We sell themed bedroom furniture for children and want a cupboard styled as an old fuel pump for the range.
It is a middle-priced novelty, made in batches, about 2,000 a year. Cost matters, but it must not look cheap.

1. Users are children from three years up, in a heated bedroom. It is wiped with a damp cloth.
2. It must read as a fuel pump: glossy red, round sign on top, nozzle and hose. Nothing lights or flows. The hose stays at least 200 mm off the floor.
3. Assembled, it is at most 600 mm wide and 1,600 mm high. Its foremost point is at most 500 mm from the wall, over a skirting board up to 25 mm thick.
4. Inside are at least five compartments, each 190 mm high, 400 mm wide and 250 mm deep or more. Some must be adjustable.
5. Each compartment carries 10 kg with no more than 2 mm of sag. An empty shelf must not tip out under 250 N on its front edge.
6. The door opens at least 90 degrees with a pull of 20 N or less. It stays shut by itself and never slams. Gaps round the closed door are under 5 mm. The handle lies 500 to 800 mm above the floor.
7. A 25 kg child may hang on the handle, the hose or any part of the open door. The cabinet must neither fall nor break.
8. Sign and nozzle withstand 100 N at their tips.
9. Empty and standing free, it must not tip with the door open.
10. It weighs at most 40 kg and ships flat, with no piece longer than 1,300 mm. The buyer assembles it with hand tools.
11. No leaded metal where a child can touch it.

# The design

### What the child does to it

Clothes are a light load. The child is the heavy one: 250 N on the open door's free edge, on the hose or on a shelf's front edge. A tall, shallow cupboard with a heavy door also tips easily.

### The whole front as one door

Five compartments need four shelves. Sides 1,150 mm high give rooms of 214 to 216 mm. The door covers the whole front, because a small door in a pump-shaped frame would block access and add pieces.

A child will pull the nozzle whatever we intend, so it becomes the handle. Both hose ends sit on the door, so the hose swings with it and is never stretched.

| Choice | Taken | Alternative, and why it loses |
|---|---|---|
| Hinge side | Left, with the nozzle on the right, 405 mm from the pivot | Right: the lever is 80 mm and the pull five times higher |
| Foot | Plinth 90 mm ahead of the carcass | Flush: with the door open, the centre of gravity is only about 20 mm inside the feet |
| Climbing child | Strap to the wall | Longer plinth: it would stand about 550 mm from the wall; the limit is 500 |
| Main boards | 18 mm MDF | 25 mm: about 44 kg in all; the limit is 40 |
| Sign | Separate piece | In one with the door: 1,385 mm long; the limit is 1,300 |

### Keeping it upright

The door with its trim weighs about 10.2 kg, the rest 23 kg. At 90 degrees the common centre of gravity lies (23 × 156 − 10.2 × 253) / 33.2 = 30 mm behind the carcass front. The front glides are centred 78 mm ahead of that front, which leaves about 108 mm.

A 250 N child on the door's free edge acts 424 mm ahead of the glides. The strap then takes (250 × 0.424 − 35) / 1.19 = 60 N, or about 80 N once the cabinet has leaned and the strap slopes. It is bolted through the 15 mm top, never to the thin back, and reaches over the skirting.

### Hinges

Four bought 35 mm cup hinges hold the door shut by spring and damp its last movement, so there is no latch. They open to 105 degrees. Their bores leave 5.5 mm of door, and their levels clear every shelf position. With the child on the free edge, the top hinge sees at most (250 × 491 + 100 × 242) / 960 = 153 N sideways if only the outer pair works.

The door sits 4 mm above the plinth and 2.5 mm off the carcass, on two soft buffers.

### Shelves that stay put

One fixed shelf braces the sides. Three loose ones rest on 5 mm pins and can move up or down by 32 mm. The pins lie in notches 3 mm deep, so a shelf cannot be dragged out with the clothes. The front edge is only 8 mm ahead of the pins: an empty shelf tips at 17.2 × 133 / 8 = 286 N, or at 17.2 × 132.5 / 8.5 = 268 N when drawn forward by the notches' 0.5 mm of play.

A child leaning on one end puts 250 × 249 / 241 = 258 N on the front pin there. With a quarter of a full shelf, that pin carries 258 / 9.81 + 11.75 / 4 = 29 kg. Common pins rated for 15 kg would be overloaded almost twice, so these are rated for 30.

### A nozzle that is also a handle

The grip is 25 mm beech with upright grain. Three screws from inside the door hold it. The grip's lower end overhangs the upper overlay, so it tilts about that panel's lower edge, 10 mm below the lowest screw. With 250 N at its front, 84 mm out, the top screw sees 250 × 84 × 75 / (10² + 30² + 75²) = 238 N, which is small for 23 mm of thread in beech.

The spout sits 60 mm deep in the grip. At 100 N on its tip the socket's mouth bears about 1.9 MPa, or roughly 1.9 × 15 / 9.7 = 2.9 MPa across the grain, where beech bears about 7. Half the depth would give about 10 MPa and split it.

The hose is a bought shower hose with G1/2 nuts. One end screws onto a stub that is glued into the grip and cross-pinned. The pin bears on 24 mm² of wood, so 250 N makes 10 MPa along the grain, against roughly 50. The other stub sits on the door in the 37 mm gap between the two overlays, where its nut has room to turn.

Hanging free, the hose would make a loop about 1,250 mm round with the door, and any child's head would fit. Five steel clips therefore hold it to the lower overlay, each with two screws that reach 11 mm into the door. The widest loop left is at the door's stub: 207 mm of hose and 155 mm of door, or about 380 mm round with all the slack drawn into it. Even a small three-year-old's head is about 450 mm round.

### The sign as a lever

A 100 N push on the sign's top levers it over the door's upper edge: 100 × 207 / (19 × 2) = 545 N on each of two fixings. I therefore use M6 screws through the door into steel domes, not wood screws in MDF. Just above its foot the sign bends at 100 × 187 × 6 / (199 × 9²) = 7 MPa; MDF bears about 20.

### Materials and processes

At 2,000 a year in batches, routed board needs no dedicated moulds. Chipboard would not take a rounded, lacquered edge, so the board is MDF.

| Pieces | Material | Process and what it asks |
|---|---|---|
| Plinth, sides, shelves, door | MDF 18 | CNC routed, sealed, lacquered. Face bores for cams, dowels, shelf pins and hinge cups are 0.3 mm over size, since lacquer closes them by 0.24 |
| Top | MDF 15 | As above; takes the cam bolts' 11 mm thread |
| Back | MDF 3 | Routed and lacquered; play in its grooves |
| Overlays; sign | MDF 4; MDF 9 | Routed, lacquered; rounded front edges. Their print is not in the model yet |
| Grip | Beech 25 | Routed, lacquered black, edge holes bored last; about 5 mm of wood round the socket |
| Spout | S235 tube 15 × 1 | Draw-bent, then nickel and chrome plated; bend radius 30, straight ends for the clamp |
| Sign domes | S235 | Turned, knurled, tapped, plated |
| Hose stubs | Aluminium 6061-T6 | Turned; contains no lead |

Bought: hinges, hose and its clips, cams and bolts, dowels, shelf pins, spring pins, screws, spout plug, buffers, felt glides and the strap with its fixings.

### Order of assembly

1. Glue the dowels into sides and fixed shelf; fit hinge plates and cam bolts.
2. Join the fixed shelf to the left side, add the right side, lock the cams.
3. Screw on the plinth from below and stick on the glides.
4. Slide the back down its grooves and screw it to the fixed shelf. Add the top, with the strap already bolted on.
5. Fit pins, loose shelves and buffers.
6. Fit hinges, overlays, sign and nozzle to the door, screw the clips over the hose, then clip the door onto its plates. The nozzle comes ready glued and pinned, with its hose; the door's stub and the sign's domes come ready pressed in.
7. Screw the strap to the wall.

### Check against the brief

| Need | Verdict |
|---|---|
| 1 Bedroom use, damp cloth | To be tested: lacquer and sealed edges |
| 2 Pump look; hose 200 mm up | Met: sign, nozzle and hose are there; lowest point about 250 mm |
| 3 Size | Met: 544 wide, 1,410 high, 443.5 from the wall over a 25 mm skirting |
| 4 Compartments | Met: five, at least 214 high as delivered; shelves 460 wide and 282 deep or more; three adjustable. Missed once any shelf is moved: 216 − 32 = 184 mm or less, and 216 − 2 × 32 = 152 mm with two moved towards each other; the pin holes need steps of 12 mm to keep 190 |
| 5 Sag under 10 kg | Met: about 0.3 mm, with E = 3,000 MPa, and 0.3 × 3.25 = 1 mm after years of creep |
| 5 Shelf tipping | Not sure yet at the middle of the edge: 268 N in MDF of 750 kg/m³, but about 250 in 700; the edge must go back 1 mm more. To be tested at one end of a loose shelf: the pin carries 29 kg and is rated for 30, but its seat in the MDF is not proved |
| 6 Opening and gaps | Met: 105 degrees; 4 and 2.5 mm |
| 6 Pull of 20 N, soft closing | To be tested: depends on the hinges' springs and dampers |
| 6 Handle height | Met: grip from 583 to 721 mm |
| 7 Hanging child, falling | Met on paper when anchored: about 80 N on the strap, after the top leans about 25 mm and draws it taut; the strap's maker must confirm that load |
| 7 Hanging child, breaking | To be tested: hinges, their screws, the hose's crimps and its clips |
| 8 100 N on sign and nozzle | Met on paper; the grip's splitting strength to be tested |
| 9 Free-standing, door open | Met: about 108 mm inside the glides |
| 10 Mass and flat pack | Met: about 33 kg; longest piece 1,180 mm; hand tools, plus a drill for the wall plug |
| 11 No lead | Met by the alloys chosen; suppliers of the bought fittings must confirm theirs |
| Cost | Not costed; needs quotes for 2,000 a year before release |

Weak spots I must still settle:
- **Anchoring is compulsory.** Unanchored and empty, about 80 N on the open door's free edge tips it. Need 7 then fails, so the client must still agree to rely on the strap, and the instructions must demand it.
- **The wall plug suits masonry only.** In a stud the screw goes in without it. Plasterboard between studs needs a cavity anchor, which must be added to the set.
- **Shelf pins.** A child leaning on one end of a full loose shelf loads one pin to within 1 kg of its rating. If the MDF round it gave way, the shelf could drop on a child, so before release the pin's seat must be tested at 29 kg.
- **The hose's clips** keep a head out only while they hold, so before release their hold must be tested with the 250 N of a hanging child. A baby's head is smaller than a three-year-old's, so the cabinet is not for children under three.

design.py (build123d, millimetres) builds the pieces and their assembly, and ends with product, the parts list, where each made piece names the folder of its shop programs. Its other words: bodies: what moves as one, the first standing still; joins: how the copies of a body hold; joints: a tree, each at 0 in the pose drawn; holds_by: the pair that keeps a setting, or hand, or load; flexible: thin and springy; stops: copies that meet at the end of a range; order: each copy with the way it comes from, and how far; show: about six seconds of the product at work; carries: the load of its use; yearly: how many are made in a year; spec: the ratings, loads, sizes and flows of such a product. Part 1 of 2:

FILE: design.py
"""Child's flat-pack cabinet styled as a fuel pump: lacquered MDF, one soft-closing door, four shelves."""
from build123d import *


# Carcass. x = 0 is its middle and y = 0 its front edge.
WIDTH, DEPTH, BOARD = 500, 310, 18
INSIDE = WIDTH - 2 * BOARD
SIDE_H, TOP_T = 1150, 15  # the top is 15 rather than 12, to take the cam bolts' thread
SIDE_X = (WIDTH - BOARD) / 2
PLINTH_W, PLINTH_D, PLINTH_R = 544, 400, 5
GLIDE_D, GLIDE_T, GLIDE_INSET = 20, 3, 12  # far out in the corners, so that the open door can't tip the cabinet
FLOOR_Z = GLIDE_T + BOARD
TOP_Z = FLOOR_Z + SIDE_H
EASE, ROUND = 1, 2  # edge radius of the carcass panels and the grip; of the plinth, the door and its trim
CHAMFER = 0.5
BORE_PLAY = 0.3  # lets a fitting into a bore that primer and lacquer close by 0.24
PILOT_4, CLEAR_4 = 2.8, 4.5  # holes for 4 mm wood screws
M6, M6_CLEAR, M6_HEAD, M6_L = 6, 6.6, 13.44, 25  # ISO 10642 countersunk screws
SLEEVE_D, SLEEVE_L, SLEEVE_HOLE, SLEEVE_SEAT = 12.1, 8.5, 12, 9  # knurled, so that domes and door stub can't turn in the board

# Back, in a groove all round
BACK_T, BACK_PLAY = 3, 0.5
GROOVE_FRONT, GROOVE_W, GROOVE_DEEP = 296, BACK_T + 2 * BACK_PLAY, 5
GROOVE_Y = GROOVE_FRONT + GROOVE_W / 2
BACK_W, BACK_H = INSIDE + 2 * (GROOVE_DEEP - BACK_PLAY), SIDE_H + 2 * (GROOVE_DEEP - BACK_PLAY)
BACK_SCREW, BACK_SCREW_L, BACK_CLEAR, BACK_PILOT, BACK_PILOT_DEEP, BACK_SCREW_X = 3, 20, 3.5, 2, 18, 96  # into the fixed shelf

# Flat-pack joints: 15 mm cams at 34 from the edge, 8 x 30 dowels, 5 x 50 screws
ROWS, CAM_ROWS = (37, 261), (77, 221)  # behind the front edge: dowels; cams and plinth screws
CAM_D, CAM_DEEP, CAM_EDGE, CAM_LOCKED = 15, 13.5, 34, 100
CAM_BORE = CAM_D + BORE_PLAY
BOLT_D, BOLT_BORE, BOLT_PILOT, BOLT_THREAD, BOLT_DEEP = 6.2, 8, 5, 11, 12
DOWEL_D, DOWEL_L, DOWEL_FACE, DOWEL_EDGE = 8, 30, 10, 21  # the last two are hole depths
DOWEL_BORE = DOWEL_D + BORE_PLAY  # in the faces; the edges are bored to size after lacquering
PLINTH_SCREW, PLINTH_SCREW_L, PLINTH_CLEAR, PLINTH_PILOT, PLINTH_PILOT_DEEP = 5, 50, 5.5, 3.5, 34

# Four shelves make five rooms; 5 mm pins on the 32 mm cabinet pitch
SHELF_FRONT, SHELF_PLAY, SHELF_PITCH = 2, 2, 234
SHELF_W = INSIDE - 2 * SHELF_PLAY
FIXED_D = GROOVE_FRONT - SHELF_FRONT
LOOSE_FRONT, PIN_ROWS = 12, (20, ROWS[1])  # so little overhang that a child's weight on the front edge can't tip a loose shelf
LOOSE_D = GROOVE_FRONT - SHELF_PLAY - LOOSE_FRONT
FIXED_LEVEL = 3 * SHELF_PITCH - BOARD  # undersides, above the plinth
LOOSE_LEVELS = [n * SHELF_PITCH - BOARD for n in (1, 2, 4)]
PIN_D, PIN_L, PIN_IN, PIN_DEEP, PIN_PITCH = 5, 20, 9.5, 11.5, 32
PIN_BORE = PIN_D + BORE_PLAY
NOTCH_W, NOTCH_L, NOTCH_DEEP = 6, 12, 3
PIN_LEVELS = [level + NOTCH_DEEP - PIN_D / 2 for level in LOOSE_LEVELS]

# Door. Places on it are (across from its middle, up from its lower edge, out from its face).
DOOR_W, DOOR_H, DOOR_R, CLIP_W, CLIP_H = WIDTH - 2, 1180, 4, 33, 17
DOOR_GAP, DOOR_LIFT, DOOR_SWING = 2.5, 4, 105
DOOR_Z = FLOOR_Z + DOOR_LIFT
BUFFER_D, BUFFER_INSET = 10, 60

# Four 35 mm cup hinges for a door of 10 kg, full overlay, that clip onto their plates; 3.5 x 16 screws
HINGE_OUTER, HINGE_INNER = 480, 256  # from the door's middle, clear of every shelf position
HINGE_LEVELS = [DOOR_H / 2 + offset for offset in (-HINGE_OUTER, -HINGE_INNER, HINGE_INNER, HINGE_OUTER)]
CUP_D, CUP_H, CUP_DEEP, CUP_MIDDLE, CUP_SCREWS, CUP_SCREW_SET = 35, 11.5, 12.5, 4.5, 48, 6
CUP_BORE = CUP_D + BORE_PLAY
PLATE_SET, PLATE_SCREWS, PLATE_T = ROWS[0] + DOOR_GAP, 32, 2
PIVOT_IN, PIVOT_OVER = 8.6, 10.2  # into the door, and over the side's edge
HINGE_SCREW, HINGE_SCREW_L, HINGE_HOLE, HINGE_PILOT, HINGE_PILOT_DEEP = 3.5, 16, 4.2, 2.5, 15
RAIL_L, RAIL_TOP, CUP_FLANGE = 24, 6, 1.2
CUP_X, CUP_SCREW_OUT = CUP_MIDDLE - INSIDE / 2, CUP_FLANGE + HINGE_SCREW - HINGE_HOLE / 2

# Overlays and sign
OVERLAY_W, OVERLAY_H, OVERLAY_T, OVERLAY_R, OVERLAY_GAP = 402, 512, 4, 10, 37
LOWER_Y = OVERLAY_GAP + OVERLAY_H / 2
UPPER_Y = LOWER_Y + OVERLAY_H + OVERLAY_GAP
TRIM_W, TRIM_H = 325, 448  # between the domed screws
TRIM_SCREW, TRIM_SCREW_L, TRIM_HEAD, TRIM_HEAD_H, TRIM_PILOT_DEEP = 4, 16, 12, 4, 13
SIGN_H, SIGN_T, DISC_D, FOOT_W, FOOT_H, FOOT_R, NECK_R, SIGN_LAP = 265, 9, 240, 300, 78, 12, 6, 60
SIGN_Y = DOOR_H - SIGN_LAP
DOME_D, DOME_H, DOME_RIM, DOME_PITCH = 30, 7, 1, 228
DOME_R = ((DOME_D / 2) ** 2 + (DOME_H - DOME_RIM) ** 2) / (2 * (DOME_H - DOME_RIM))
SLEEVE_TAP, SLEEVE_DEEP = 8.5, 10.5  # the domes' thread and its core hole

# Dummy nozzle, which is the door's handle. The grip's outline and finger opening are (up from its lower end, out from the overlay).
GRIP_X, GRIP_Y, GRIP_T, GRIP_L, GRIP_OUT = TRIM_W / 2, 558, 25, 138, 84
GRIP_OUTLINE = [(0, 0), (120, 0), (GRIP_L, 58), (GRIP_L, GRIP_OUT), (22, GRIP_OUT), (0, 36)]
GRIP_OPENING, OPENING_R = [(35, 28), (70, 28), (112, 40), (112, 58), (35, 58)], 9
GRIP_SCREW, GRIP_SCREW_L, GRIP_PILOT_DEEP = 4, 45, 24
GRIP_SCREWS = [UPPER_Y - TRIM_H / 2 + offset for offset in (-20, 0, 45)]  # the middle one holds the overlay's corner too
SPOUT_D, SPOUT_WALL, SPOUT_OUT, SPOUT_RISE, SPOUT_R, SPOUT_BEND, SPOUT_TIP = 15, 1, 71, 90, 30, 30, 25
SOCKET_D, SOCKET_DEEP = 15.3, 60  # four diameters deep in solid beech, so that a pull on the spout can't split the grip
CROSS_D, CROSS_L, SPOUT_PIN, SPIGOT_PIN = 3, 20, 20, 16  # spring pins from the grip's left face: above the spout's foot, above the stub's shoulder
CROSS_DEEP = (GRIP_T + CROSS_L) / 2
PLUG_D, PLUG_L, PLUG_HEAD = 12.7, 10, 1.5  # keeps fingers out of the tube

# Hose, a dummy through which nothing flows. Its two nuts and both stubs have the G1/2 pipe thread
G_D, G_PITCH, G_START, G_NUT_DEEP = 20.955, 1.814, 1.2, 7  # a nut is this deep down to its washer
HOSE_D, HOSE_X, HOSE_Y, HOSE_OUT, HOSE_R = 12.5, -191, (LOWER_Y + UPPER_Y) / 2, 21, 40
SADDLE_PITCH, SADDLE_W, SADDLE_T, SADDLE_R = 30, 12, 1, HOSE_D / 2 + 0.25  # clips that hold the hose too closely for a child's head to pass behind it
HOSE_FLAT, HOSE_TURN, HOSE_LIES = 424, 394, OVERLAY_T + SADDLE_R  # up the door: where it meets the overlay, and where its lower bend starts; out from the door
NUT_AF, NUT_L, COLLAR_L, CONE_D, CONE_END_D, CONE_L = 23, 11, 4, 23, 21, 28
NUT_GAP, CONE_GAP = 1, 4  # each nut seats on its stub's end, this far off the door and the grip
STUB_L, NIPPLE_L, NIPPLE_THREAD = G_NUT_DEEP + NUT_GAP, G_NUT_DEEP + CONE_GAP, G_NUT_DEEP + 2
SPIGOT_D, SPIGOT_L, SPIGOT_HOLE, SPIGOT_DEEP = 11.8, 24, 12, 25

# Strap that holds a climbing child, bolted through the top with a locking nut; it reaches over a skirting board to a screw and plug in the wall
STRAP_W, STRAP_T, STRAP_Y, STRAP_RISE, STRAP_END, STRAP_SCREW_L, WASHER_T = 20, 2, 270, 47, 12, 30, 1.6
SKIRTING, WALL_SCREW, WALL_SCREW_L, WALL_PLUG, WALL_PLUG_L = 25, 5, 50, 8, 40
WALL_Y = DEPTH + SKIRTING

# Hole patterns, each on its own piece
ENDS = (-1, 1)
GROOVE_ENDS = [(s * (INSIDE / 2 + GROOVE_DEEP), GROOVE_Y) for s in ENDS]
JOINT_DOWELS = [(s * SIDE_X, y) for s in ENDS for y in ROWS]
JOINT_SCREWS = [(s * SIDE_X, y) for s in ENDS for y in CAM_ROWS]
SHELF_CAMS = [(s * (INSIDE / 2 - CAM_EDGE), y) for s in ENDS for y in CAM_ROWS]
SHELF_NOTCHES = [(s * SHELF_W / 2, y) for s in ENDS for y in PIN_ROWS]
BACK_HOLES = [(GROOVE_DEEP + FIXED_LEVEL + BOARD / 2, s * BACK_SCREW_X) for s in ENDS]
PLATE_PILOTS = [(DOOR_LIFT + level + s * PLATE_SCREWS / 2, -ROWS[0]) for level in HINGE_LEVELS for s in ENDS]
CUPS = [(CUP_X, level) for level in HINGE_LEVELS]
CUP_PILOTS = [(x + CUP_SCREW_SET, y + s * CUP_SCREWS / 2) for x, y in CUPS for s in ENDS]
LOWER_HOLES = [(a * TRIM_W / 2, b * TRIM_H / 2) for a in ENDS for b in ENDS]
UPPER_HOLES = sorted({*LOWER_HOLES, *((GRIP_X, y - UPPER_Y) for y in GRIP_SCREWS)})
GRIP_HOLES = [(GRIP_X, y) for y in GRIP_SCREWS]
TRIM_PILOTS = [(x, level + y) for level in (LOWER_Y, UPPER_Y) for x, y in LOWER_HOLES if (x, level + y) not in GRIP_HOLES]
SIGN_HOLES = [(s * DOME_PITCH / 2, FOOT_H / 2) for s in ENDS]
DOME_HOLES = [(x, SIGN_Y + y) for x, y in SIGN_HOLES]
HOSE_HOLE = (HOSE_X, HOSE_Y)
HOSE_CLIPS = ([Pos(s * GRIP_X, (HOSE_FLAT + HOSE_TURN) / 2, OVERLAY_T) for s in ENDS]
              + [Pos(0, HOSE_TURN, OVERLAY_T) * Rot(0, 0, -turn) * Pos(GRIP_X, 0, 0) for turn in (45, 90, 135)])
CLIP_HOLES = [tuple((clip * Pos(s * SADDLE_PITCH / 2, 0, 0)).position)[:2] for clip in HOSE_CLIPS for s in ENDS]
M6_HOLES = [*DOME_HOLES, HOSE_HOLE]
CROSS_HOLES = [(GRIP_L - SOCKET_DEEP + SPOUT_PIN, SPOUT_OUT), (SPIGOT_PIN, HOSE_OUT)]
LEFT, RIGHT = ENDS

X, Y, Z = Vector(1, 0, 0), Vector(0, 1, 0), Vector(0, 0, 1)
UP, DOWN = (Align.CENTER, Align.CENTER, Align.MIN), (Align.CENTER, Align.CENTER, Align.MAX)
FROM_FRONT = (Align.CENTER, Align.MIN)


# Boards lie flat, with the face that has most of the work on z = 0.

def board(outline, thickness, radius):
    with BuildPart() as panel:
        extrude(outline, amount=thickness, dir=(0, 0, -1))
        fillet(panel.edges().group_by(Axis.Z)[0] + panel.edges().group_by(Axis.Z)[-1], radius)
    return panel.part


def bore(places, d, deep, face=Plane.XY):
    """Flat-bottomed holes into a face of the piece that is being built."""
    with Locations(face), Locations(*places):
        Cylinder(d / 2, deep, align=DOWN, mode=Mode.SUBTRACT)


def edge_bore(holes):
    """Holes (mouth, way, diameter, depth) into the edges of the piece that is being built."""
    for mouth, way, d, deep in holes:
        bore([(0, 0)], d, deep, Plane(mouth, z_dir=-Vector(way)))


def countersink(places, d, head, underside):
    with Locations(Location((0, 0, -underside), (180, 0, 0))), Locations(*[(x, -y) for x, y in places]):
        CounterSinkHole(d / 2, head / 2, counter_sink_angle=90)


def groove_outline():
    with BuildSketch() as groove:
        SlotCenterPoint((0, GROOVE_Y), GROOVE_ENDS[1], GROOVE_W)
    return groove.sketch


def plinth_outline():
    with BuildSketch() as outline:
        with Locations((0, DEPTH - PLINTH_D / 2)):
            RectangleRounded(PLINTH_W, PLINTH_D, PLINTH_R)
    return outline.sketch


def make_plinth():
    with BuildPart() as plinth:
        add(board(plinth_outline(), BOARD, ROUND))
        extrude(groove_outline(), amount=-GROOVE_DEEP, mode=Mode.SUBTRACT)
        bore(JOINT_DOWELS, DOWEL_BORE, DOWEL_FACE)
        countersink(JOINT_SCREWS, PLINTH_CLEAR, 2 * PLINTH_SCREW, BOARD)
    return plinth.part


def top_outline():
    with BuildSketch() as outline:
        Rectangle(WIDTH, DEPTH, align=FROM_FRONT)
    return outline.sketch


def make_top():
    with BuildPart() as top:
        add(board(top_outline(), TOP_T, EASE))
        extrude(groove_outline(), amount=-GROOVE_DEEP, mode=Mode.SUBTRACT)
        bore(JOINT_DOWELS, DOWEL_BORE, DOWEL_FACE)
        bore(JOINT_SCREWS, BOLT_PILOT, BOLT_DEEP)
        with Locations((0, STRAP_Y)):
            CounterSinkHole(M6_CLEAR / 2, M6_HEAD / 2, counter_sink_angle=90)
    return top.part


def side_outline(hand):
    """A side's x runs up from the plinth; its y is the depth times its hand."""
    with BuildSketch() as outline:
        with Locations((SIDE_H / 2, hand * DEPTH / 2)):
            Rectangle(SIDE_H, DEPTH)
    return outline.sketch


def side_holes(hand):
    """The inner face's holes: name, places, diameter, depth."""
    joint = FIXED_LEVEL + BOARD / 2
    pins = [(level + n * PIN_PITCH, hand * y) for y in PIN_ROWS for level in PIN_LEVELS for n in (-1, 0, 1)]
    holes = [("cam bores", [(SIDE_H - CAM_EDGE, hand * y) for y in CAM_ROWS], CAM_BORE, CAM_DEEP),
             ("dowel holes", [(joint, hand * y) for y in ROWS], DOWEL_BORE, DOWEL_FACE),
             ("cam bolt holes", [(joint, hand * y) for y in CAM_ROWS], BOLT_PILOT, BOLT_DEEP),
             ("shelf pin holes", pins, PIN_BORE, PIN_DEEP)]
    if hand == LEFT:
        holes.append(("hinge plate pilots", PLATE_PILOTS, HINGE_PILOT, HINGE_PILOT_DEEP))
    return holes


def side_edge_holes(hand):
    z, up, down = -BOARD / 2, (1, 0, 0), (-1, 0, 0)
    return ([((0, hand * y, z), up, DOWEL_D, DOWEL_EDGE) for y in ROWS]
            + [((0, hand * y, z), up, PLINTH_PILOT, PLINTH_PILOT_DEEP) for y in CAM_ROWS]
            + [((SIDE_H, hand * y, z), down, DOWEL_D, DOWEL_EDGE) for y in ROWS]
            + [((SIDE_H, hand * y, z), down, BOLT_BORE, CAM_EDGE) for y in CAM_ROWS])


def side(hand):
    with BuildPart() as panel:
        add(board(side_outline(hand), BOARD, EASE))
        with Locations((SIDE_H / 2, hand * GROOVE_Y)):
            Box(SIDE_H, GROOVE_W, GROOVE_DEEP, align=DOWN, mode=Mode.SUBTRACT)
        for _, places, d, deep in side_holes(hand):
            bore(places, d, deep)
        edge_bore(side_edge_holes(hand))
    return panel.part


def make_left_side():
    return side(LEFT)


def make_right_side():
    return side(RIGHT)


def shelf_outline(width, depth, front=SHELF_FRONT):
    with BuildSketch() as outline:
        with Locations((0, front)):
            Rectangle(width, depth, align=FROM_FRONT)
    return outline.sketch


def shelf_edge_holes():
    z = -BOARD / 2
    return ([((s * INSIDE / 2, y, z), (-s, 0, 0), DOWEL_D, DOWEL_EDGE) for s in ENDS for y in ROWS]
            + [((s * INSIDE / 2, y, z), (-s, 0, 0), BOLT_BORE, CAM_EDGE) for s in ENDS for y in CAM_ROWS]
            + [((s * BACK_SCREW_X, GROOVE_FRONT, z), (0, -1, 0), BACK_PILOT, BACK_PILOT_DEEP) for s in ENDS])


def make_fixed_shelf():
    with BuildPart() as shelf:
        add(board(shelf_outline(INSIDE, FIXED_D), BOARD, EASE))
        bore(SHELF_CAMS, CAM_BORE, CAM_DEEP)
        edge_bore(shelf_edge_holes())
    return shelf.part


def make_loose_shelf():
    with BuildPart() as shelf:
        add(board(shelf_outline(SHELF_W, LOOSE_D, LOOSE_FRONT), BOARD, EASE))
        with BuildSketch():  # the pins lie in these notches, so that the shelf can't be dragged out
            with Locations(*SHELF_NOTCHES):
                SlotOverall(2 * NOTCH_L, NOTCH_W)
        extrude(amount=-NOTCH_DEEP, mode=Mode.SUBTRACT)
    return shelf.part


def back_outline():
    with BuildSketch() as outline:
        Rectangle(BACK_H, BACK_W, align=(Align.MIN, Align.CENTER))
    return outline.sketch


def make_back():
    with BuildPart() as back:
        extrude(back_outline(), amount=-BACK_T)
        with Locations(*BACK_HOLES):
            CounterSinkHole(BACK_CLEAR / 2, BACK_SCREW, counter_sink_angle=90)
    return back.part


def door_outline():
    x = DOOR_W / 2
    with BuildSketch() as outline:
        Polygon((-x, 0), (x, 0), (x, DOOR_H - CLIP_H), (x - CLIP_W, DOOR_H), (CLIP_W - x, DOOR_H), (-x, DOOR_H - CLIP_H), align=None)
        fillet(outline.vertices(), DOOR_R)
    return outline.sketch


def make_door():
    with BuildPart() as door:
        add(board(door_outline(), BOARD, ROUND))
        bore([*TRIM_PILOTS, *CLIP_HOLES], PILOT_4, TRIM_PILOT_DEEP)
        countersink(GRIP_HOLES, CLEAR_4, 2 * GRIP_SCREW, BOARD)
        bore([HOSE_HOLE], SLEEVE_HOLE, SLEEVE_SEAT)
        countersink(M6_HOLES, M6_CLEAR, M6_HEAD, BOARD)
        bore(CUPS, CUP_BORE, CUP_DEEP, Plane.XY.offset(CUP_DEEP - BOARD))  # cups and pilots open to the back
        bore(CUP_PILOTS, HINGE_PILOT, HINGE_PILOT_DEEP, Plane.XY.offset(HINGE_PILOT_DEEP - BOARD))
    return door.part


def overlay_outline():
    with BuildSketch() as outline:
        RectangleRounded(OVERLAY_W, OVERLAY_H, OVERLAY_R)
    return outline.sketch


def overlay(holes):
    with BuildPart() as panel:
        extrude(overlay_outline(), amount=-OVERLAY_T)
        fillet(panel.edges().group_by(Axis.Z)[-1], ROUND)
        bore(holes, CLEAR_4, OVERLAY_T)
    return panel.part


def make_upper_overlay():
    return overlay(UPPER_HOLES)


def make_lower_overlay():
    return overlay([*LOWER_HOLES, *((x, y - LOWER_Y) for x, y in CLIP_HOLES)])


def sign_outline():
    with BuildSketch() as outline:
        RectangleRounded(FOOT_W, FOOT_H, FOOT_R, align=FROM_FRONT)
        with Locations((0, SIGN_H - DISC_D / 2)):
            Circle(DISC_D / 2)
        level = outline.vertices().filter_by_position(Axis.Y, FOOT_H - EASE, FOOT_H + EASE)
        fillet(level.filter_by_position(Axis.X, -DISC_D / 2, DISC_D / 2), NECK_R)
    return outline.sketch


def make_sign():
    with BuildPart() as sign:
        add(board(sign_outline(), SIGN_T, ROUND))
        bore(SIGN_HOLES, SLEEVE_HOLE, SIGN_T)
    return sign.part


def make_sign_dome():
    with BuildPart() as dome:
        with BuildSketch(Plane.XZ):
            with BuildLine():
                Polyline((0, DOME_H), (0, -SLEEVE_L), (SLEEVE_D / 2, -SLEEVE_L), (SLEEVE_D / 2, 0), (DOME_D / 2, 0), (DOME_D / 2, DOME_RIM))
                RadiusArc((0, DOME_H), (DOME_D / 2, DOME_RIM), DOME_R)
            make_face()
        revolve(axis=Axis.Z)
        chamfer(dome.edges().group_by(Axis.Z)[0], CHAMFER)
        with Locations((0, 0, -SLEEVE_L)):  # tapped M6
            Cylinder(M6 / 2, SLEEVE_TAP, align=UP, mode=Mode.SUBTRACT)
            Cylinder((M6 - 1) / 2, SLEEVE_DEEP, align=UP, mode=Mode.SUBTRACT)
    return dome.part


def rounded_polygon(corners, radius):
    with BuildSketch() as outline:
        Polygon(*corners, align=None)
        fillet(outline.vertices(), radius)
    return outline.sketch


def grip_outline():
    return rounded_polygon(GRIP_OUTLINE, ROUND)


def grip_opening():
    return rounded_polygon(GRIP_OPENING, OPENING_R)

def grip_edge_holes():
    z = -GRIP_T / 2
    return [((GRIP_L, SPOUT_OUT, z), (-1, 0, 0), SOCKET_D, SOCKET_DEEP),
            ((0, HOSE_OUT, z), (1, 0, 0), SPIGOT_HOLE, SPIGOT_DEEP),
            *[((y - GRIP_Y, 0, z), (0, 1, 0), PILOT_4, GRIP_PILOT_DEEP) for y in GRIP_SCREWS]]


def make_grip():
    with BuildPart() as grip:
        add(board(grip_outline() - grip_opening(), GRIP_T, EASE))
        edge_bore(grip_edge_holes())
        bore(CROSS_HOLES, CROSS_D, CROSS_DEEP, Plane.XY.offset(CROSS_DEEP - GRIP_T))
    return grip.part


def spout_path():
    with BuildLine(Plane.YZ) as path:  # the tip's lean is toward the door
        stem = Line((0, 0), (0, SOCKET_DEEP + SPOUT_RISE))
        bend = JernArc(stem @ 1, stem % 1, SPOUT_R, -SPOUT_BEND)
        Line(bend @ 1, bend @ 1 + (bend % 1) * SPOUT_TIP)
    return path.line


def cross_hole(z):
    with Locations(Plane((0, 0, z), z_dir=X)):
        Hole(CROSS_D / 2)


def make_spout():
    with BuildPart() as spout:
        with BuildSketch():
            Circle(SPOUT_D / 2)
            Circle(SPOUT_D / 2 - SPOUT_WALL, mode=Mode.SUBTRACT)
        sweep(path=spout_path())
        cross_hole(SPOUT_PIN)
    return spout.part


def make_door_stub():
    """Pressed into the door's face by its knurl, and drawn onto its shoulder by a screw from inside."""
    with BuildPart() as stub:
        Cylinder(G_D / 2, STUB_L, align=UP)
        chamfer(stub.edges().group_by(Axis.Z)[-1], G_START)
        Cylinder(SLEEVE_D / 2, SLEEVE_L, align=DOWN)
        chamfer(stub.edges().group_by(Axis.Z)[0], CHAMFER)
        Hole(M6 / 2)  # tapped
    return stub.part

def make_grip_stub():
    with BuildPart() as stub:
        Cylinder(G_D / 2, NIPPLE_L, align=DOWN)
        chamfer(stub.edges().group_by(Axis.Z)[0], G_START)
        Cylinder(SPIGOT_D / 2, SPIGOT_L, align=UP)
        chamfer(stub.edges().group_by(Axis.Z)[-1], CHAMFER)
        cross_hole(SPIGOT_PIN)
    return stub.part


# Bought: the hose with its two ends. It is drawn solid, without its braid, and each washer as the floor of its nut

NUT_AT, CONE_AT = Vector(HOSE_X, HOSE_Y, NUT_GAP), Vector(GRIP_X, GRIP_Y - CONE_GAP, OVERLAY_T + HOSE_OUT)


def make_hose():
    collar = NUT_L + COLLAR_L
    with BuildPart() as hose:
        with BuildLine() as path:
            Line(NUT_AT + (0, 0, NUT_L), NUT_AT + (0, 0, collar))
            droop = TangentArc(NUT_AT + (0, 0, collar), NUT_AT + (0, -HOSE_R, collar + HOSE_R), tangent=(0, 0, 1))
            Spline(droop @ 1, (-GRIP_X, HOSE_FLAT, HOSE_LIES), tangents=(-Y, -Y), tangent_scalars=(1, 1))
            Line((-GRIP_X, HOSE_FLAT, HOSE_LIES), (-GRIP_X, HOSE_TURN, HOSE_LIES))
            ThreePointArc((-GRIP_X, HOSE_TURN, HOSE_LIES), (0, HOSE_TURN - GRIP_X, HOSE_LIES), (GRIP_X, HOSE_TURN, HOSE_LIES))
            Line((GRIP_X, HOSE_TURN, HOSE_LIES), (GRIP_X, HOSE_FLAT, HOSE_LIES))
            Spline((GRIP_X, HOSE_FLAT, HOSE_LIES), CONE_AT - (0, CONE_L, 0), tangents=(Y, Y), tangent_scalars=(1, 1))
            Line(CONE_AT - (0, CONE_L, 0), CONE_AT - (0, CONE_L / 2, 0))
        with BuildSketch(Plane(NUT_AT + (0, 0, NUT_L))):
            Circle(HOSE_D / 2)
        sweep(path=path.line)
    return hose.part


def make_hose_nut():
    with BuildPart() as nut:
        with BuildSketch():
            RegularPolygon(NUT_AF / 2, 6, major_radius=False, rotation=30)
        extrude(amount=NUT_L)
        Cone(NUT_AF / 2 + NUT_L - 1, NUT_AF / 2 - 1, NUT_L, align=UP, mode=Mode.INTERSECT)
        Cylinder(HOSE_D / 2 + 1, NUT_L + COLLAR_L, align=UP)
        Cylinder(G_D / 2, G_NUT_DEEP, align=UP, mode=Mode.SUBTRACT)
        bore([(0, 0)], HOSE_D, COLLAR_L, Plane.XY.offset(NUT_L + COLLAR_L))
    return nut.part


def make_hose_sleeve():
    with BuildPart() as sleeve:
        Cone(CONE_D / 2, CONE_END_D / 2, CONE_L, align=UP)
        fillet(sleeve.edges().group_by(Axis.Z)[-1], ROUND)
        Cylinder(G_D / 2, G_NUT_DEEP, align=UP, mode=Mode.SUBTRACT)
        bore([(0, 0)], HOSE_D, CONE_L / 2, Plane.XY.offset(CONE_L))
    return sleeve.part


def saddle_section(r):
    with BuildSketch(Plane.XZ) as section:
        with BuildLine():
            Polyline((-r, SADDLE_R), (-r, 0), (r, 0), (r, SADDLE_R))
            ThreePointArc((r, SADDLE_R), (0, SADDLE_R + r), (-r, SADDLE_R))
        make_face()
    return section.sketch


def make_hose_clip():
    with BuildPart() as clip:
        with BuildSketch():
            SlotOverall(SADDLE_PITCH + SADDLE_W, SADDLE_W)
        extrude(amount=SADDLE_T)
        extrude(saddle_section(SADDLE_R + SADDLE_T), amount=SADDLE_W / 2, both=True)
        extrude(saddle_section(SADDLE_R), amount=SADDLE_W, both=True, mode=Mode.SUBTRACT)
        bore([(s * SADDLE_PITCH / 2, 0) for s in ENDS], CLEAR_4, SADDLE_T, Plane.XY.offset(SADDLE_T))
    return clip.part


# Bought: fittings. A hinge's x runs back from the door, y up, z out of the side; its links are drawn as one pivot

def rail_section(play):
    with BuildSketch(Plane.YZ.offset(PLATE_SET - RAIL_L / 2)) as section:
        Polygon((-2.5 - play, PLATE_T), (2.5 + play, PLATE_T), (4.5 + play, RAIL_TOP), (-4.5 - play, RAIL_TOP), align=None)
    return section.sketch


def make_hinge_plate():
    with BuildPart() as plate:
        with BuildSketch():
            with Locations((PLATE_SET, 0)):
                SlotOverall(PLATE_SCREWS + 14, 14, rotation=90)
                Rectangle(38, 16)
        extrude(amount=PLATE_T)
        with Locations(*[(PLATE_SET, s * PLATE_SCREWS / 2, PLATE_T) for s in ENDS]):
            CounterSinkHole(HINGE_HOLE / 2, HINGE_SCREW, counter_sink_angle=90)
        extrude(rail_section(0), amount=RAIL_L)
    return plate.part


def make_hinge_arm():
    neck, tail = 11 - PIVOT_OVER, PLATE_SET + RAIL_L / 2
    with BuildPart() as arm:
        with Locations((PLATE_SET - 3, 0, PLATE_T)):  # housing of spring and damper
            Box(46, 13, 10, align=UP)
        fillet(arm.edges().filter_by(Axis.X).group_by(Axis.Z)[-1], 1.5)
        extrude(rail_section(0.03), amount=2 * RAIL_L, mode=Mode.SUBTRACT)
        with Locations((tail, 0, RAIL_TOP)):  # room for the clip to give
            Box(2 * RAIL_L - 8, 7, 2, align=UP, mode=Mode.SUBTRACT)
        with BuildSketch(Plane.XZ):  # clip: it rides over the plate's rail and drops behind it
            Polygon((tail - RAIL_L, RAIL_TOP), (tail, RAIL_TOP), (tail, RAIL_TOP - 0.5), (tail + 2, RAIL_TOP), (tail + 9, RAIL_TOP),
                    (tail + 9, RAIL_TOP + 0.7), (tail - RAIL_L, RAIL_TOP + 0.7), align=None)
        extrude(amount=3, both=True)
        with Locations((PLATE_SET - 17, 0, 12), (PLATE_SET + 8, 0, 12)):  # screws for side and depth
            Cylinder(3.2, 1.6)
            Box(5, 1, 1.6, mode=Mode.SUBTRACT)
        with BuildSketch(Plane.XZ):  # neck, cranked down to the pivot
            Polygon((-PIVOT_IN - 2.1, neck), (3, neck), (PLATE_SET - 25, 5), (PLATE_SET - 25, 12), (5, neck + 5), (-PIVOT_IN - 2.1, neck + 5), align=None)
            with Locations((-PIVOT_IN - 1.35, 6 - PIVOT_OVER)):
                Rectangle(1.5, 12)
            with Locations((-PIVOT_IN, -PIVOT_OVER)):
                Circle(1.5)
                Circle(1.03, mode=Mode.SUBTRACT)
        extrude(amount=3.8, both=True)
    return arm.part


def make_hinge_cup():
    middle = Plane((0, 0, CUP_MIDDLE), x_dir=(0, 1, 0), z_dir=(1, 0, 0))
    with BuildPart() as cup:
        with BuildSketch(middle):  # flange; its screw holes are drawn without their countersinks
            Circle(CUP_D / 2 + CUP_FLANGE)
            with Locations((0, CUP_SCREW_SET)):
                SlotOverall(CUP_SCREWS + 14, 13)
                with GridLocations(CUP_SCREWS, 0, 2, 1):
                    Circle(HINGE_HOLE / 2, mode=Mode.SUBTRACT)
        extrude(amount=CUP_FLANGE)
        with Locations(middle):
            Cylinder(CUP_D / 2, CUP_H, align=DOWN)
        bore([(0, 0)], CUP_D - CUP_FLANGE, CUP_H + 0.7, middle.offset(CUP_FLANGE))
        with Locations(Location((-PIVOT_IN, 0, -PIVOT_OVER), (90, 0, 0))):
            Cylinder(1, 14.8)
    return cup.part


def cross_recess(z, across, deep):
    with Locations((0, 0, z)):
        Box(across, across / 5, deep, align=DOWN, mode=Mode.SUBTRACT)
        Box(across / 5, across, deep, align=DOWN, mode=Mode.SUBTRACT)


def turned(*profile):
    with BuildPart() as piece:
        with BuildSketch(Plane.XZ):
            Polygon(*profile, align=None)
        revolve(axis=Axis.Z)
    return piece.part


def make_cam():
    with BuildPart() as cam:
        Cylinder(CAM_D / 2, 13, align=DOWN)
        bore([(1.1, 0)], 10, 10, Plane.XY.offset(-3))  # off-centre track that draws the bolt's head in
        with BuildSketch(Plane.XZ):  # slot for the bolt's neck
            with Locations((CAM_D * 0.45, -BOARD / 2)):
                Rectangle(CAM_D / 2, 4.6)
        revolve(axis=Axis.Z, revolution_arc=200, mode=Mode.SUBTRACT)
        with Locations((CAM_D / 2, 0, -BOARD / 2)):  # mouth, open below
            Cylinder(3.7, CAM_D, rotation=(0, 90, 0), mode=Mode.SUBTRACT)
            Box(CAM_D, 7.4, CAM_D, align=DOWN, mode=Mode.SUBTRACT)
        cross_recess(0, CAM_D / 2, 2.2)
    return cam.part


def make_cam_bolt():
    with BuildPart() as bolt:
        add(turned((0, -BOLT_THREAD), (2.2, -BOLT_THREAD), (BOLT_D / 2, 1 - BOLT_THREAD), (BOLT_D / 2, 0), (3.75, 0), (3.75, 1.5), (3, 1.5), (3, 24.9),
                   (2, 25.9), (2, 29.9), (3.4, 30.4), (3.4, 31.6), (2.6, 32.4), (0, 32.4)))
        cross_recess(32.4, 4, 1.8)
    return bolt.part


def make_dowel():
    with BuildPart() as dowel:
        Cylinder(DOWEL_D / 2, DOWEL_L)  # without its glue flutes
        chamfer(dowel.edges().filter_by(GeomType.CIRCLE), 1)
    return dowel.part


def make_shelf_pin():
    with BuildPart() as pin:
        with Locations((0, 0, -PIN_IN)):
            Cylinder(PIN_D / 2, PIN_L, align=UP)
        chamfer(pin.edges().filter_by(GeomType.CIRCLE), CHAMFER)
        Cylinder(3.5, 1.5, align=UP)
    return pin.part


def make_cross_pin():
    with BuildPart() as pin:
        Cylinder(CROSS_D / 2, CROSS_L)
        chamfer(pin.edges().filter_by(GeomType.CIRCLE), 0.3)
        Hole(0.3 * CROSS_D)
        Box(CROSS_D, 0.4, CROSS_L, align=(Align.MIN, Align.CENTER, Align.CENTER), mode=Mode.SUBTRACT)
    return pin.part


def wood_screw(d, length):
    with BuildPart() as screw:
        add(turned((0, -length), (d / 2, 1.2 * d - length), (d / 2, -d / 2), (d, 0), (0, 0)))
        cross_recess(0, d, d / 2)
    return screw.part


def make_plinth_screw():
    return wood_screw(PLINTH_SCREW, PLINTH_SCREW_L)


def make_back_screw():
    return wood_screw(BACK_SCREW, BACK_SCREW_L)


def make_hinge_screw():
    return wood_screw(HINGE_SCREW, HINGE_SCREW_L)


def make_grip_screw():
    return wood_screw(GRIP_SCREW, GRIP_SCREW_L)


def domed_screw(d, length, head, high):
    r = d / 2
    with BuildPart() as screw:
        with BuildSketch(Plane.XZ):
            with BuildLine():
                Polyline((0, high), (0, -length), (r, d - length), (r, 0), (head / 2, 0), (head / 2, CHAMFER))
                TangentArc((0, high), (head / 2, CHAMFER), tangent=(1, 0))
            make_face()
        revolve(axis=Axis.Z)
        cross_recess(high, 0.75 * d, r)
    return screw.part


def make_overlay_screw():
    return domed_screw(TRIM_SCREW, TRIM_SCREW_L, TRIM_HEAD, TRIM_HEAD_H)


def make_wall_screw():
    return domed_screw(WALL_SCREW, WALL_SCREW_L, 2 * WALL_SCREW, 0.7 * WALL_SCREW)


def make_wall_plug():
    r, core = WALL_PLUG / 2, 0.35 * WALL_SCREW  # drawn without its slit and teeth
    return turned((core, 0), (r, 0), (r, 2 - WALL_PLUG_L), (r - 1, -WALL_PLUG_L), (core, -WALL_PLUG_L))


def socket_screw(length):
    with BuildPart() as screw:
        add(turned((0, -length), (2.4, -length), (M6 / 2, 0.6 - length), (M6 / 2, (M6 - M6_HEAD) / 2), (M6_HEAD / 2, 0), (0, 0)))
        with BuildSketch():
            RegularPolygon(2, 6, major_radius=False)
        extrude(amount=-2.5, mode=Mode.SUBTRACT)
    return screw.part


def make_countersunk_screw():
    return socket_screw(M6_L)


def make_strap_screw():
    return socket_screw(STRAP_SCREW_L)


def make_spout_plug():
    r, head_r = PLUG_D / 2, SPOUT_D / 2  # the shank is drawn without its ribs
    return turned((0, -PLUG_L), (r - CHAMFER, -PLUG_L), (r, CHAMFER - PLUG_L), (r, 0), (head_r, 0), (head_r, CHAMFER), (r, PLUG_HEAD), (0, PLUG_HEAD))


def make_strap_washer():
    return turned((3.2, 0), (9, 0), (9, WASHER_T), (3.2, WASHER_T))


def make_strap_nut():
    with BuildPart() as nut:
        with BuildSketch():
            RegularPolygon(5, 6, major_radius=False)
        extrude(amount=5.2)
        with Locations((0, 0, 5.2)):  # collar with the locking ring
            Cone(4.7, 4, 1.8, align=UP)
        Hole(M6 / 2)
    return nut.part


def make_wall_strap():
    wall = WALL_Y - STRAP_Y
    with BuildPart() as strap:
        with BuildSketch(Plane.YZ) as section:
            Polygon((-STRAP_END, 0), (wall, 0), (wall, STRAP_RISE), (wall - STRAP_T, STRAP_RISE), (wall - STRAP_T, STRAP_T), (-STRAP_END, STRAP_T), align=None)
            fillet(section.vertices().group_by(Axis.Y)[0].sort_by(Axis.X)[-1], 3 * STRAP_T)
            fillet(section.vertices().sort_by_distance((wall - STRAP_T, STRAP_T))[0], 2 * STRAP_T)
        extrude(amount=STRAP_W / 2, both=True)
        edge_bore([((0, 0, 0), (0, 0, 1), M6_CLEAR, STRAP_T), ((0, wall, STRAP_RISE - STRAP_END), (0, -1, 0), M6_CLEAR, STRAP_T)])
    return strap.part


def make_buffer():
    return turned((0, 0), (0, -DOOR_GAP), (0.42 * BUFFER_D, -DOOR_GAP), (BUFFER_D / 2, 0))


def make_glide():
    with BuildPart() as glide:
        Cylinder(GLIDE_D / 2, GLIDE_T, align=UP)
    return glide.part


# Places

def facing(point, way):
    """A fitting at a point, with its own +z along a way."""
    return Plane(point, z_dir=way).location


def underside(level):
    return Location((0, 0, FLOOR_Z + level), (0, 180, 0))


def side_place(hand):
    return Plane((hand * INSIDE / 2, 0, FLOOR_Z), x_dir=Z, z_dir=-hand * X).location


DOOR = Location((0, -DOOR_GAP - BOARD, DOOR_Z), (90, 0, 0))
BACK = Plane((0, GROOVE_FRONT + BACK_T, FLOOR_Z - GROOVE_DEEP), x_dir=Z, z_dir=Y).location
HINGES = [Plane((-INSIDE / 2, -DOOR_GAP, DOOR_Z + level), x_dir=Y, z_dir=X).location for level in HINGE_LEVELS]
JOINT_Z = FLOOR_Z + FIXED_LEVEL + BOARD / 2
CAMS = ([Plane((s * (INSIDE / 2 - CAM_EDGE), y, FLOOR_Z + FIXED_LEVEL), x_dir=s * X, z_dir=-Z) for s in ENDS for y in CAM_ROWS]
        + [Plane((s * INSIDE / 2, y, TOP_Z - CAM_EDGE), x_dir=Z, z_dir=-s * X) for s in ENDS for y in CAM_ROWS])
GLIDES = [(s * (PLINTH_W / 2 - GLIDE_INSET), y, 0) for s in ENDS for y in (DEPTH - PLINTH_D + GLIDE_INSET, DEPTH - GLIDE_INSET)]


def on_door(x, y, out=0):
    return DOOR * Pos(x, y, out)


def in_door(x, y, behind=0):
    return on_door(x, y, -BOARD - behind) * Rot(180, 0, 0)


WALL = facing((0, WALL_Y, TOP_Z + TOP_T + STRAP_RISE - STRAP_END), -Y)
GRIP = DOOR * Plane((GRIP_X + GRIP_T / 2, GRIP_Y, OVERLAY_T), x_dir=Y, z_dir=X).location
SPOUT = on_door(GRIP_X, GRIP_Y + GRIP_L - SOCKET_DEEP, OVERLAY_T + SPOUT_OUT) * Rot(-90, 0, 0)
SPOUT_END = SPOUT * Location(spout_path() @ 1, (-SPOUT_BEND, 0, 0))

if __name__ == "__main__":
    shelf, cam, bolt, dowel, pin = make_loose_shelf(), make_cam(), make_cam_bolt(), make_dowel(), make_shelf_pin()
    arm, cup, hinge_screw, overlay_screw = make_hinge_arm(), make_hinge_cup(), make_hinge_screw(), make_overlay_screw()
    assembly = Compound(children=[
        Pos(0, 0, FLOOR_Z) * make_plinth(),  # Plinth-1
        side_place(LEFT) * make_left_side(),  # Left side-1
        side_place(RIGHT) * make_right_side(),  # Right side-1
        underside(SIDE_H) * make_top(),  # Top-1
        underside(FIXED_LEVEL) * make_fixed_shelf(),  # Fixed shelf-1
        *[underside(level) * shelf for level in LOOSE_LEVELS],  # Loose shelf
        BACK * make_back(),  # Back-1
        *[BACK * Pos(place) * make_back_screw() for place in BACK_HOLES],  # Back screw
        *[place.location * Rot(0, 0, -CAM_LOCKED) * cam for place in CAMS],  # Cam
        *[facing((s * INSIDE / 2, y, JOINT_Z), -s * X) * bolt for s in ENDS for y in CAM_ROWS],  # Cam bolt
        *[facing((x, y, TOP_Z), -Z) * bolt for x, y in JOINT_SCREWS],  # Cam bolt
        *[facing((s * (INSIDE / 2 + DOWEL_FACE - DOWEL_L / 2), y, JOINT_Z), X) * dowel for s in ENDS for y in ROWS],  # Dowel
        *[Pos(x, y, TOP_Z + DOWEL_FACE - DOWEL_L / 2) * dowel for x, y in JOINT_DOWELS],  # Dowel
        *[Pos(x, y, FLOOR_Z - DOWEL_FACE + DOWEL_L / 2) * dowel for x, y in JOINT_DOWELS],  # Dowel
        *[facing((x, y, GLIDE_T), -Z) * make_plinth_screw() for x, y in JOINT_SCREWS],  # Plinth screw
        *[Pos(place) * make_glide() for place in GLIDES],  # Glide
        *[facing((s * INSIDE / 2, y, FLOOR_Z + level), -s * X) * pin for level in PIN_LEVELS for s in ENDS for y in PIN_ROWS],  # Shelf pin
        *[facing((SIDE_X, 0, z), Y) * make_buffer() for z in (FLOOR_Z + BUFFER_INSET, TOP_Z - BUFFER_INSET)],  # Buffer
        facing((0, STRAP_Y, TOP_Z), -Z) * make_strap_screw(),  # Strap screw-1
        Pos(0, STRAP_Y, TOP_Z + TOP_T) * make_wall_strap(),  # Wall strap-1
        Pos(0, STRAP_Y, TOP_Z + TOP_T + STRAP_T) * make_strap_washer(),  # Strap washer-1
        Pos(0, STRAP_Y, TOP_Z + TOP_T + STRAP_T + WASHER_T) * make_strap_nut(),  # Strap nut-1
        WALL * make_wall_plug(),  # Wall plug-1
        WALL * Pos(0, 0, STRAP_T) * make_strap_washer(),  # Strap washer-2
        WALL * Pos(0, 0, STRAP_T + WASHER_T) * make_wall_screw(),  # Wall screw-1
        *[place * make_hinge_plate() for place in HINGES],  # Hinge plate
        *[place * arm for place in HINGES],  # Hinge arm
        *[place * Pos(PLATE_SET, s * PLATE_SCREWS / 2, PLATE_T) * hinge_screw for place in HINGES for s in ENDS],  # Hinge screw
        *[place * cup for place in HINGES],  # Hinge cup
        *[in_door(x, y, CUP_SCREW_OUT) * hinge_screw for x, y in CUP_PILOTS],  # Hinge screw
        DOOR * make_door(),  # Door-1

        on_door(0, UPPER_Y, OVERLAY_T) * make_upper_overlay(),  # Upper overlay-1
        on_door(0, LOWER_Y, OVERLAY_T) * make_lower_overlay(),  # Lower overlay-1
        *[on_door(x, y, OVERLAY_T) * overlay_screw for x, y in TRIM_PILOTS],  # Overlay screw
        on_door(0, SIGN_Y, SIGN_T) * make_sign(),  # Sign-1
        *[on_door(x, y, SIGN_T) * make_sign_dome() for x, y in DOME_HOLES],  # Sign dome
        *[in_door(x, y) * make_countersunk_screw() for x, y in M6_HOLES],  # Countersunk screw
        GRIP * make_grip(),  # Grip-1
        *[GRIP * Pos(x, y, -GRIP_T / 2) * make_cross_pin() for x, y in CROSS_HOLES],  # Cross pin
        *[in_door(x, y) * make_grip_screw() for x, y in GRIP_HOLES],  # Grip screw
        SPOUT * make_spout(),  # Spout-1
        SPOUT_END * make_spout_plug(),  # Spout plug-1
        on_door(GRIP_X, GRIP_Y, OVERLAY_T + HOSE_OUT) * Rot(-90, 0, 0) * make_grip_stub(),  # Grip stub-1
        on_door(*HOSE_HOLE) * make_door_stub(),  # Door stub-1
        DOOR * make_hose(),  # Hose-1
        on_door(*NUT_AT) * make_hose_nut(),  # Hose nut-1
        on_door(*CONE_AT) * Rot(90, 0, 0) * make_hose_sleeve(),  # Hose sleeve-1
        *[DOOR * place * make_hose_clip() for place in HOSE_CLIPS],  # Hose clip
        *[on_door(x, y, OVERLAY_T + SADDLE_T) * overlay_screw for x, y in CLIP_HOLES],  # Overlay screw
    ])


def copies(name, first, last=None):
    return [f"{name}-{n}" for n in range(first, (last or first) + 1)]


def spot(place):
    return [round(v, 1) for v in place.position]


def put(names, way, travel):
    return {"put": names, "from": list(way), "travel": travel}


def lock_cams(first, last):
    """Each cam drops over its bolt's head and is turned clockwise."""
    return [{**put(copies("Cam", n), CAMS[n - 1].z_dir, 20), "turn": {"at": list(CAMS[n - 1].origin), "axis": list(CAMS[n - 1].z_dir), "angle": CAM_LOCKED}}
            for n in range(first, last + 1)]


def thread(male, d, pitch, start, end):
    return {"male": male, "d": d, "pitch": pitch, "from": [0, 0, start], "to": [0, 0, end]}


def dowelled(panel, way):
    """A panel with the dowels glued into two opposite edges."""
    dowels = DOWELS_OF[panel]
    return [{"put": [panel]}, put(dowels[:2], way, 30), put(dowels[2:], -way, 30)]


DOWELS_OF = {"Fixed shelf-1": copies("Dowel", 1, 4), "Left side-1": copies("Dowel", 5, 6) + copies("Dowel", 9, 10),
             "Right side-1": copies("Dowel", 7, 8) + copies("Dowel", 11, 12)}
RED = {"material": "MDF", "finish": "#c8101e paint"}
HINGE = {"bought": "clip-on concealed hinge, cup 35 mm, full overlay, with spring and soft-close damper, 105 deg", "material": "mild steel", "finish": "nickel-plated steel"}
HOSE = "braided stainless shower hose 900 mm, stainless G1/2 hexagon nut and G1/2 conical nut, with washers"

HOSE_END = {"bought": HOSE, "material": "stainless steel 304", "finish": "chrome", "threads": [thread(False, G_D, G_PITCH, 0, G_NUT_DEEP)]}
STUB = {"material": "aluminium 6061-T6", "finish": "aluminium"}  # no leaded alloy where a child can touch it

product = {
    "name": "Fuel pump children's cabinet",
    "yearly": 2000,
    "pieces": {
        "Plinth": {"folder": "plinth", **RED},
        "Left side": {"folder": "left_side", **RED},
        "Right side": {"folder": "right_side", **RED},
        "Top": {"folder": "top", **RED},
        "Fixed shelf": {"folder": "fixed_shelf", **RED},
        "Loose shelf": {"folder": "loose_shelf", **RED},
        "Back": {"folder": "back", **RED},
        "Door": {"folder": "door", **RED},
        "Upper overlay": {"folder": "upper_overlay", **RED},
        "Lower overlay": {"folder": "lower_overlay", **RED},
        "Sign": {"folder": "sign", **RED},
        "Sign dome": {"folder": "sign_dome", "material": "mild steel S235", "finish": "chrome", "threads": [thread(False, M6, 1, -SLEEVE_L, SLEEVE_TAP - SLEEVE_L)]},
        "Grip": {"folder": "grip", "material": "beech", "finish": "black paint"},
        "Spout": {"folder": "spout", "material": "mild steel S235", "finish": "chrome"},
        "Door stub": {"folder": "door_stub", **STUB, "threads": [thread(True, G_D, G_PITCH, 0, STUB_L), thread(False, M6, 1, -SLEEVE_L, STUB_L)]},
        "Grip stub": {"folder": "grip_stub", **STUB, "threads": [thread(True, G_D, G_PITCH, -NIPPLE_L, NIPPLE_THREAD - NIPPLE_L)]},
        "Hose": {"bought": HOSE, "material": "rubber with wire braid", "finish": "stainless steel", "grams": 170, "flexible": True},
        "Hose nut": {**HOSE_END, "grams": 18},
        "Hose sleeve": {**HOSE_END, "grams": 35},
        "Hose clip": {"bought": "two-hole saddle clip for 12 to 13 mm pipe, stainless steel", "material": "stainless steel 304", "finish": "stainless steel", "grams": 5.4},
        "Hinge plate": {**HINGE, "bought": "clip-on mounting plate for a cup hinge, 0 mm, screws 32 apart", "grams": 14},
        "Hinge arm": {**HINGE, "grams": 40},
        "Hinge cup": {**HINGE, "grams": 19},
        "Hinge screw": {"bought": "WOOD 3.5x16"},
        "Cam": {"bought": "cabinet cam fitting 15 x 13, board 18, for bolt 24 or 34, zinc", "material": "zinc", "finish": "zinc", "grams": 8},
        "Cam bolt": {"bought": "screw-in bolt for a 15 mm cam, 34 long, 11 mm wood thread for a 5 mm hole", "material": "zinc steel", "finish": "zinc steel", "grams": 8.7,
                     "threads": [thread(True, BOLT_D, -2.2, 0, -BOLT_THREAD)]},
        "Dowel": {"bought": "wood dowel 8 x 30, beech, fluted", "material": "beech", "finish": "beech", "grams": 1},
        "Back screw": {"bought": "WOOD 3x20"},
        "Plinth screw": {"bought": "WOOD 5x50"},
        "Shelf pin": {"bought": "shelf support pin 5 x 20, steel, 30 kg", "material": "mild steel", "finish": "nickel", "grams": 3.3},
        "Overlay screw": {"bought": "dome head wood screw 4 x 16, head 12, chrome plated", "material": "mild steel", "finish": "chrome", "grams": 3,
                          "threads": [thread(True, TRIM_SCREW, -1.8, 0, -TRIM_SCREW_L)]},
        "Countersunk screw": {"bought": "countersunk socket screw ISO10642 M6x25, with locking patch DIN 267-28", "material": "zinc steel", "finish": "zinc steel", "grams": 6.7,
                              "threads": [thread(True, M6, 1, (M6 - M6_HEAD) / 2, -M6_L)]},
        "Cross pin": {"bought": "slotted spring pin ISO 8752 3 x 20, heavy duty, 6.32 kN", "material": "spring steel", "finish": "oiled spring steel", "grams": 0.7, "flexible": True},
        "Grip screw": {"bought": "WOOD 4x45"},
        "Spout plug": {"bought": "end plug for round tube 15 x 1, silver", "material": "ABS", "finish": "silver plastic", "grams": 1},
        "Buffer": {"bought": "FOOT 10x2.5"},
        "Glide": {"bought": "self-adhesive felt glide 20 x 3", "material": "felt", "finish": "dark grey felt", "grams": 0.3},
        "Wall strap": {"bought": "furniture anti-tip strap 20 x 120, webbing, two eyes", "material": "fabric webbing", "finish": "white fabric", "grams": 3},
        "Strap washer": {"bought": "large or penny washer ISO7093 M6, 18 x 1.6, zinc steel", "material": "zinc steel", "finish": "zinc steel", "grams": 2.8},
        "Strap screw": {"bought": "ISO10642 M6x30"},
        "Strap nut": {"bought": "ISO7040 M6"},
        "Wall screw": {"bought": "round head wood screw 5 x 50, DIN 7996, zinc steel", "material": "zinc steel", "finish": "zinc steel", "grams": 7,
                       "threads": [thread(True, WALL_SCREW, -2.2, 0, -WALL_SCREW_L)]},
        "Wall plug": {"bought": "nylon wall plug 8 x 40", "material": "PA6", "finish": "grey plastic", "grams": 1.5},
    },
    "bodies": {
        "carcass": ["Plinth-1"],
        "door": ["Door-1", "Upper overlay-1", "Lower overlay-1", "Sign-1", "Grip-1", "Spout-1", "Spout plug-1", "Grip stub-1", "Door stub-1",
                 "Hose-1", "Hose nut-1", "Hose sleeve-1", *copies("Hinge cup", 1, 4), *copies("Hinge screw", 9, 16), *copies("Overlay screw", 1, 17), *copies("Hose clip", 1, 5),
                 *copies("Sign dome", 1, 2), *copies("Countersunk screw", 1, 3), *copies("Grip screw", 1, 3), *copies("Cross pin", 1, 2)],
    },
    "joins": [
        ["Spout-1", "Grip-1", "glue"], ["Grip stub-1", "Grip-1", "glue"], ["Spout plug-1", "Spout-1", "glue"],  # epoxy fills the play; the pins bear pull and twist
        ["Cross pin-1", "Spout-1", "press"], ["Cross pin-2", "Grip stub-1", "press"],
        ["Sign dome-1", "Sign-1", "press"], ["Sign dome-2", "Sign-1", "press"], ["Door stub-1", "Door-1", "press"],
        *[[dowel, panel, "glue"] for panel, dowels in DOWELS_OF.items() for dowel in dowels],
        *[[glide, "Plinth-1", "glue"] for glide in copies("Glide", 1, 4)],
        *[[buffer, "Right side-1", "glue"] for buffer in copies("Buffer", 1, 2)],
        *[[f"Hinge arm-{n}", f"Hinge plate-{n}", "snap"] for n in range(1, 5)],
        *[[f"Loose shelf-{n // 4 + 1}", f"Shelf pin-{n + 1}", "rests"] for n in range(12)],
    ],
    "joints": [{"name": "door", "type": "hinge", "on": "carcass", "moves": "door", "at": [-INSIDE / 2 - PIVOT_OVER, -DOOR_GAP - PIVOT_IN, DOOR_Z + DOOR_H / 2],
                "axis": [0, 0, -1], "range": [0, DOOR_SWING], "holds_by": ["Hinge arm-2", "Hinge cup-2"]}],
    "stops": [{"joint": "door", "at": 0, "between": ["Door-1", "Buffer-1"]},
              {"joint": "door", "at": DOOR_SWING, "between": ["Hinge cup-2", "Hinge arm-2"]}],
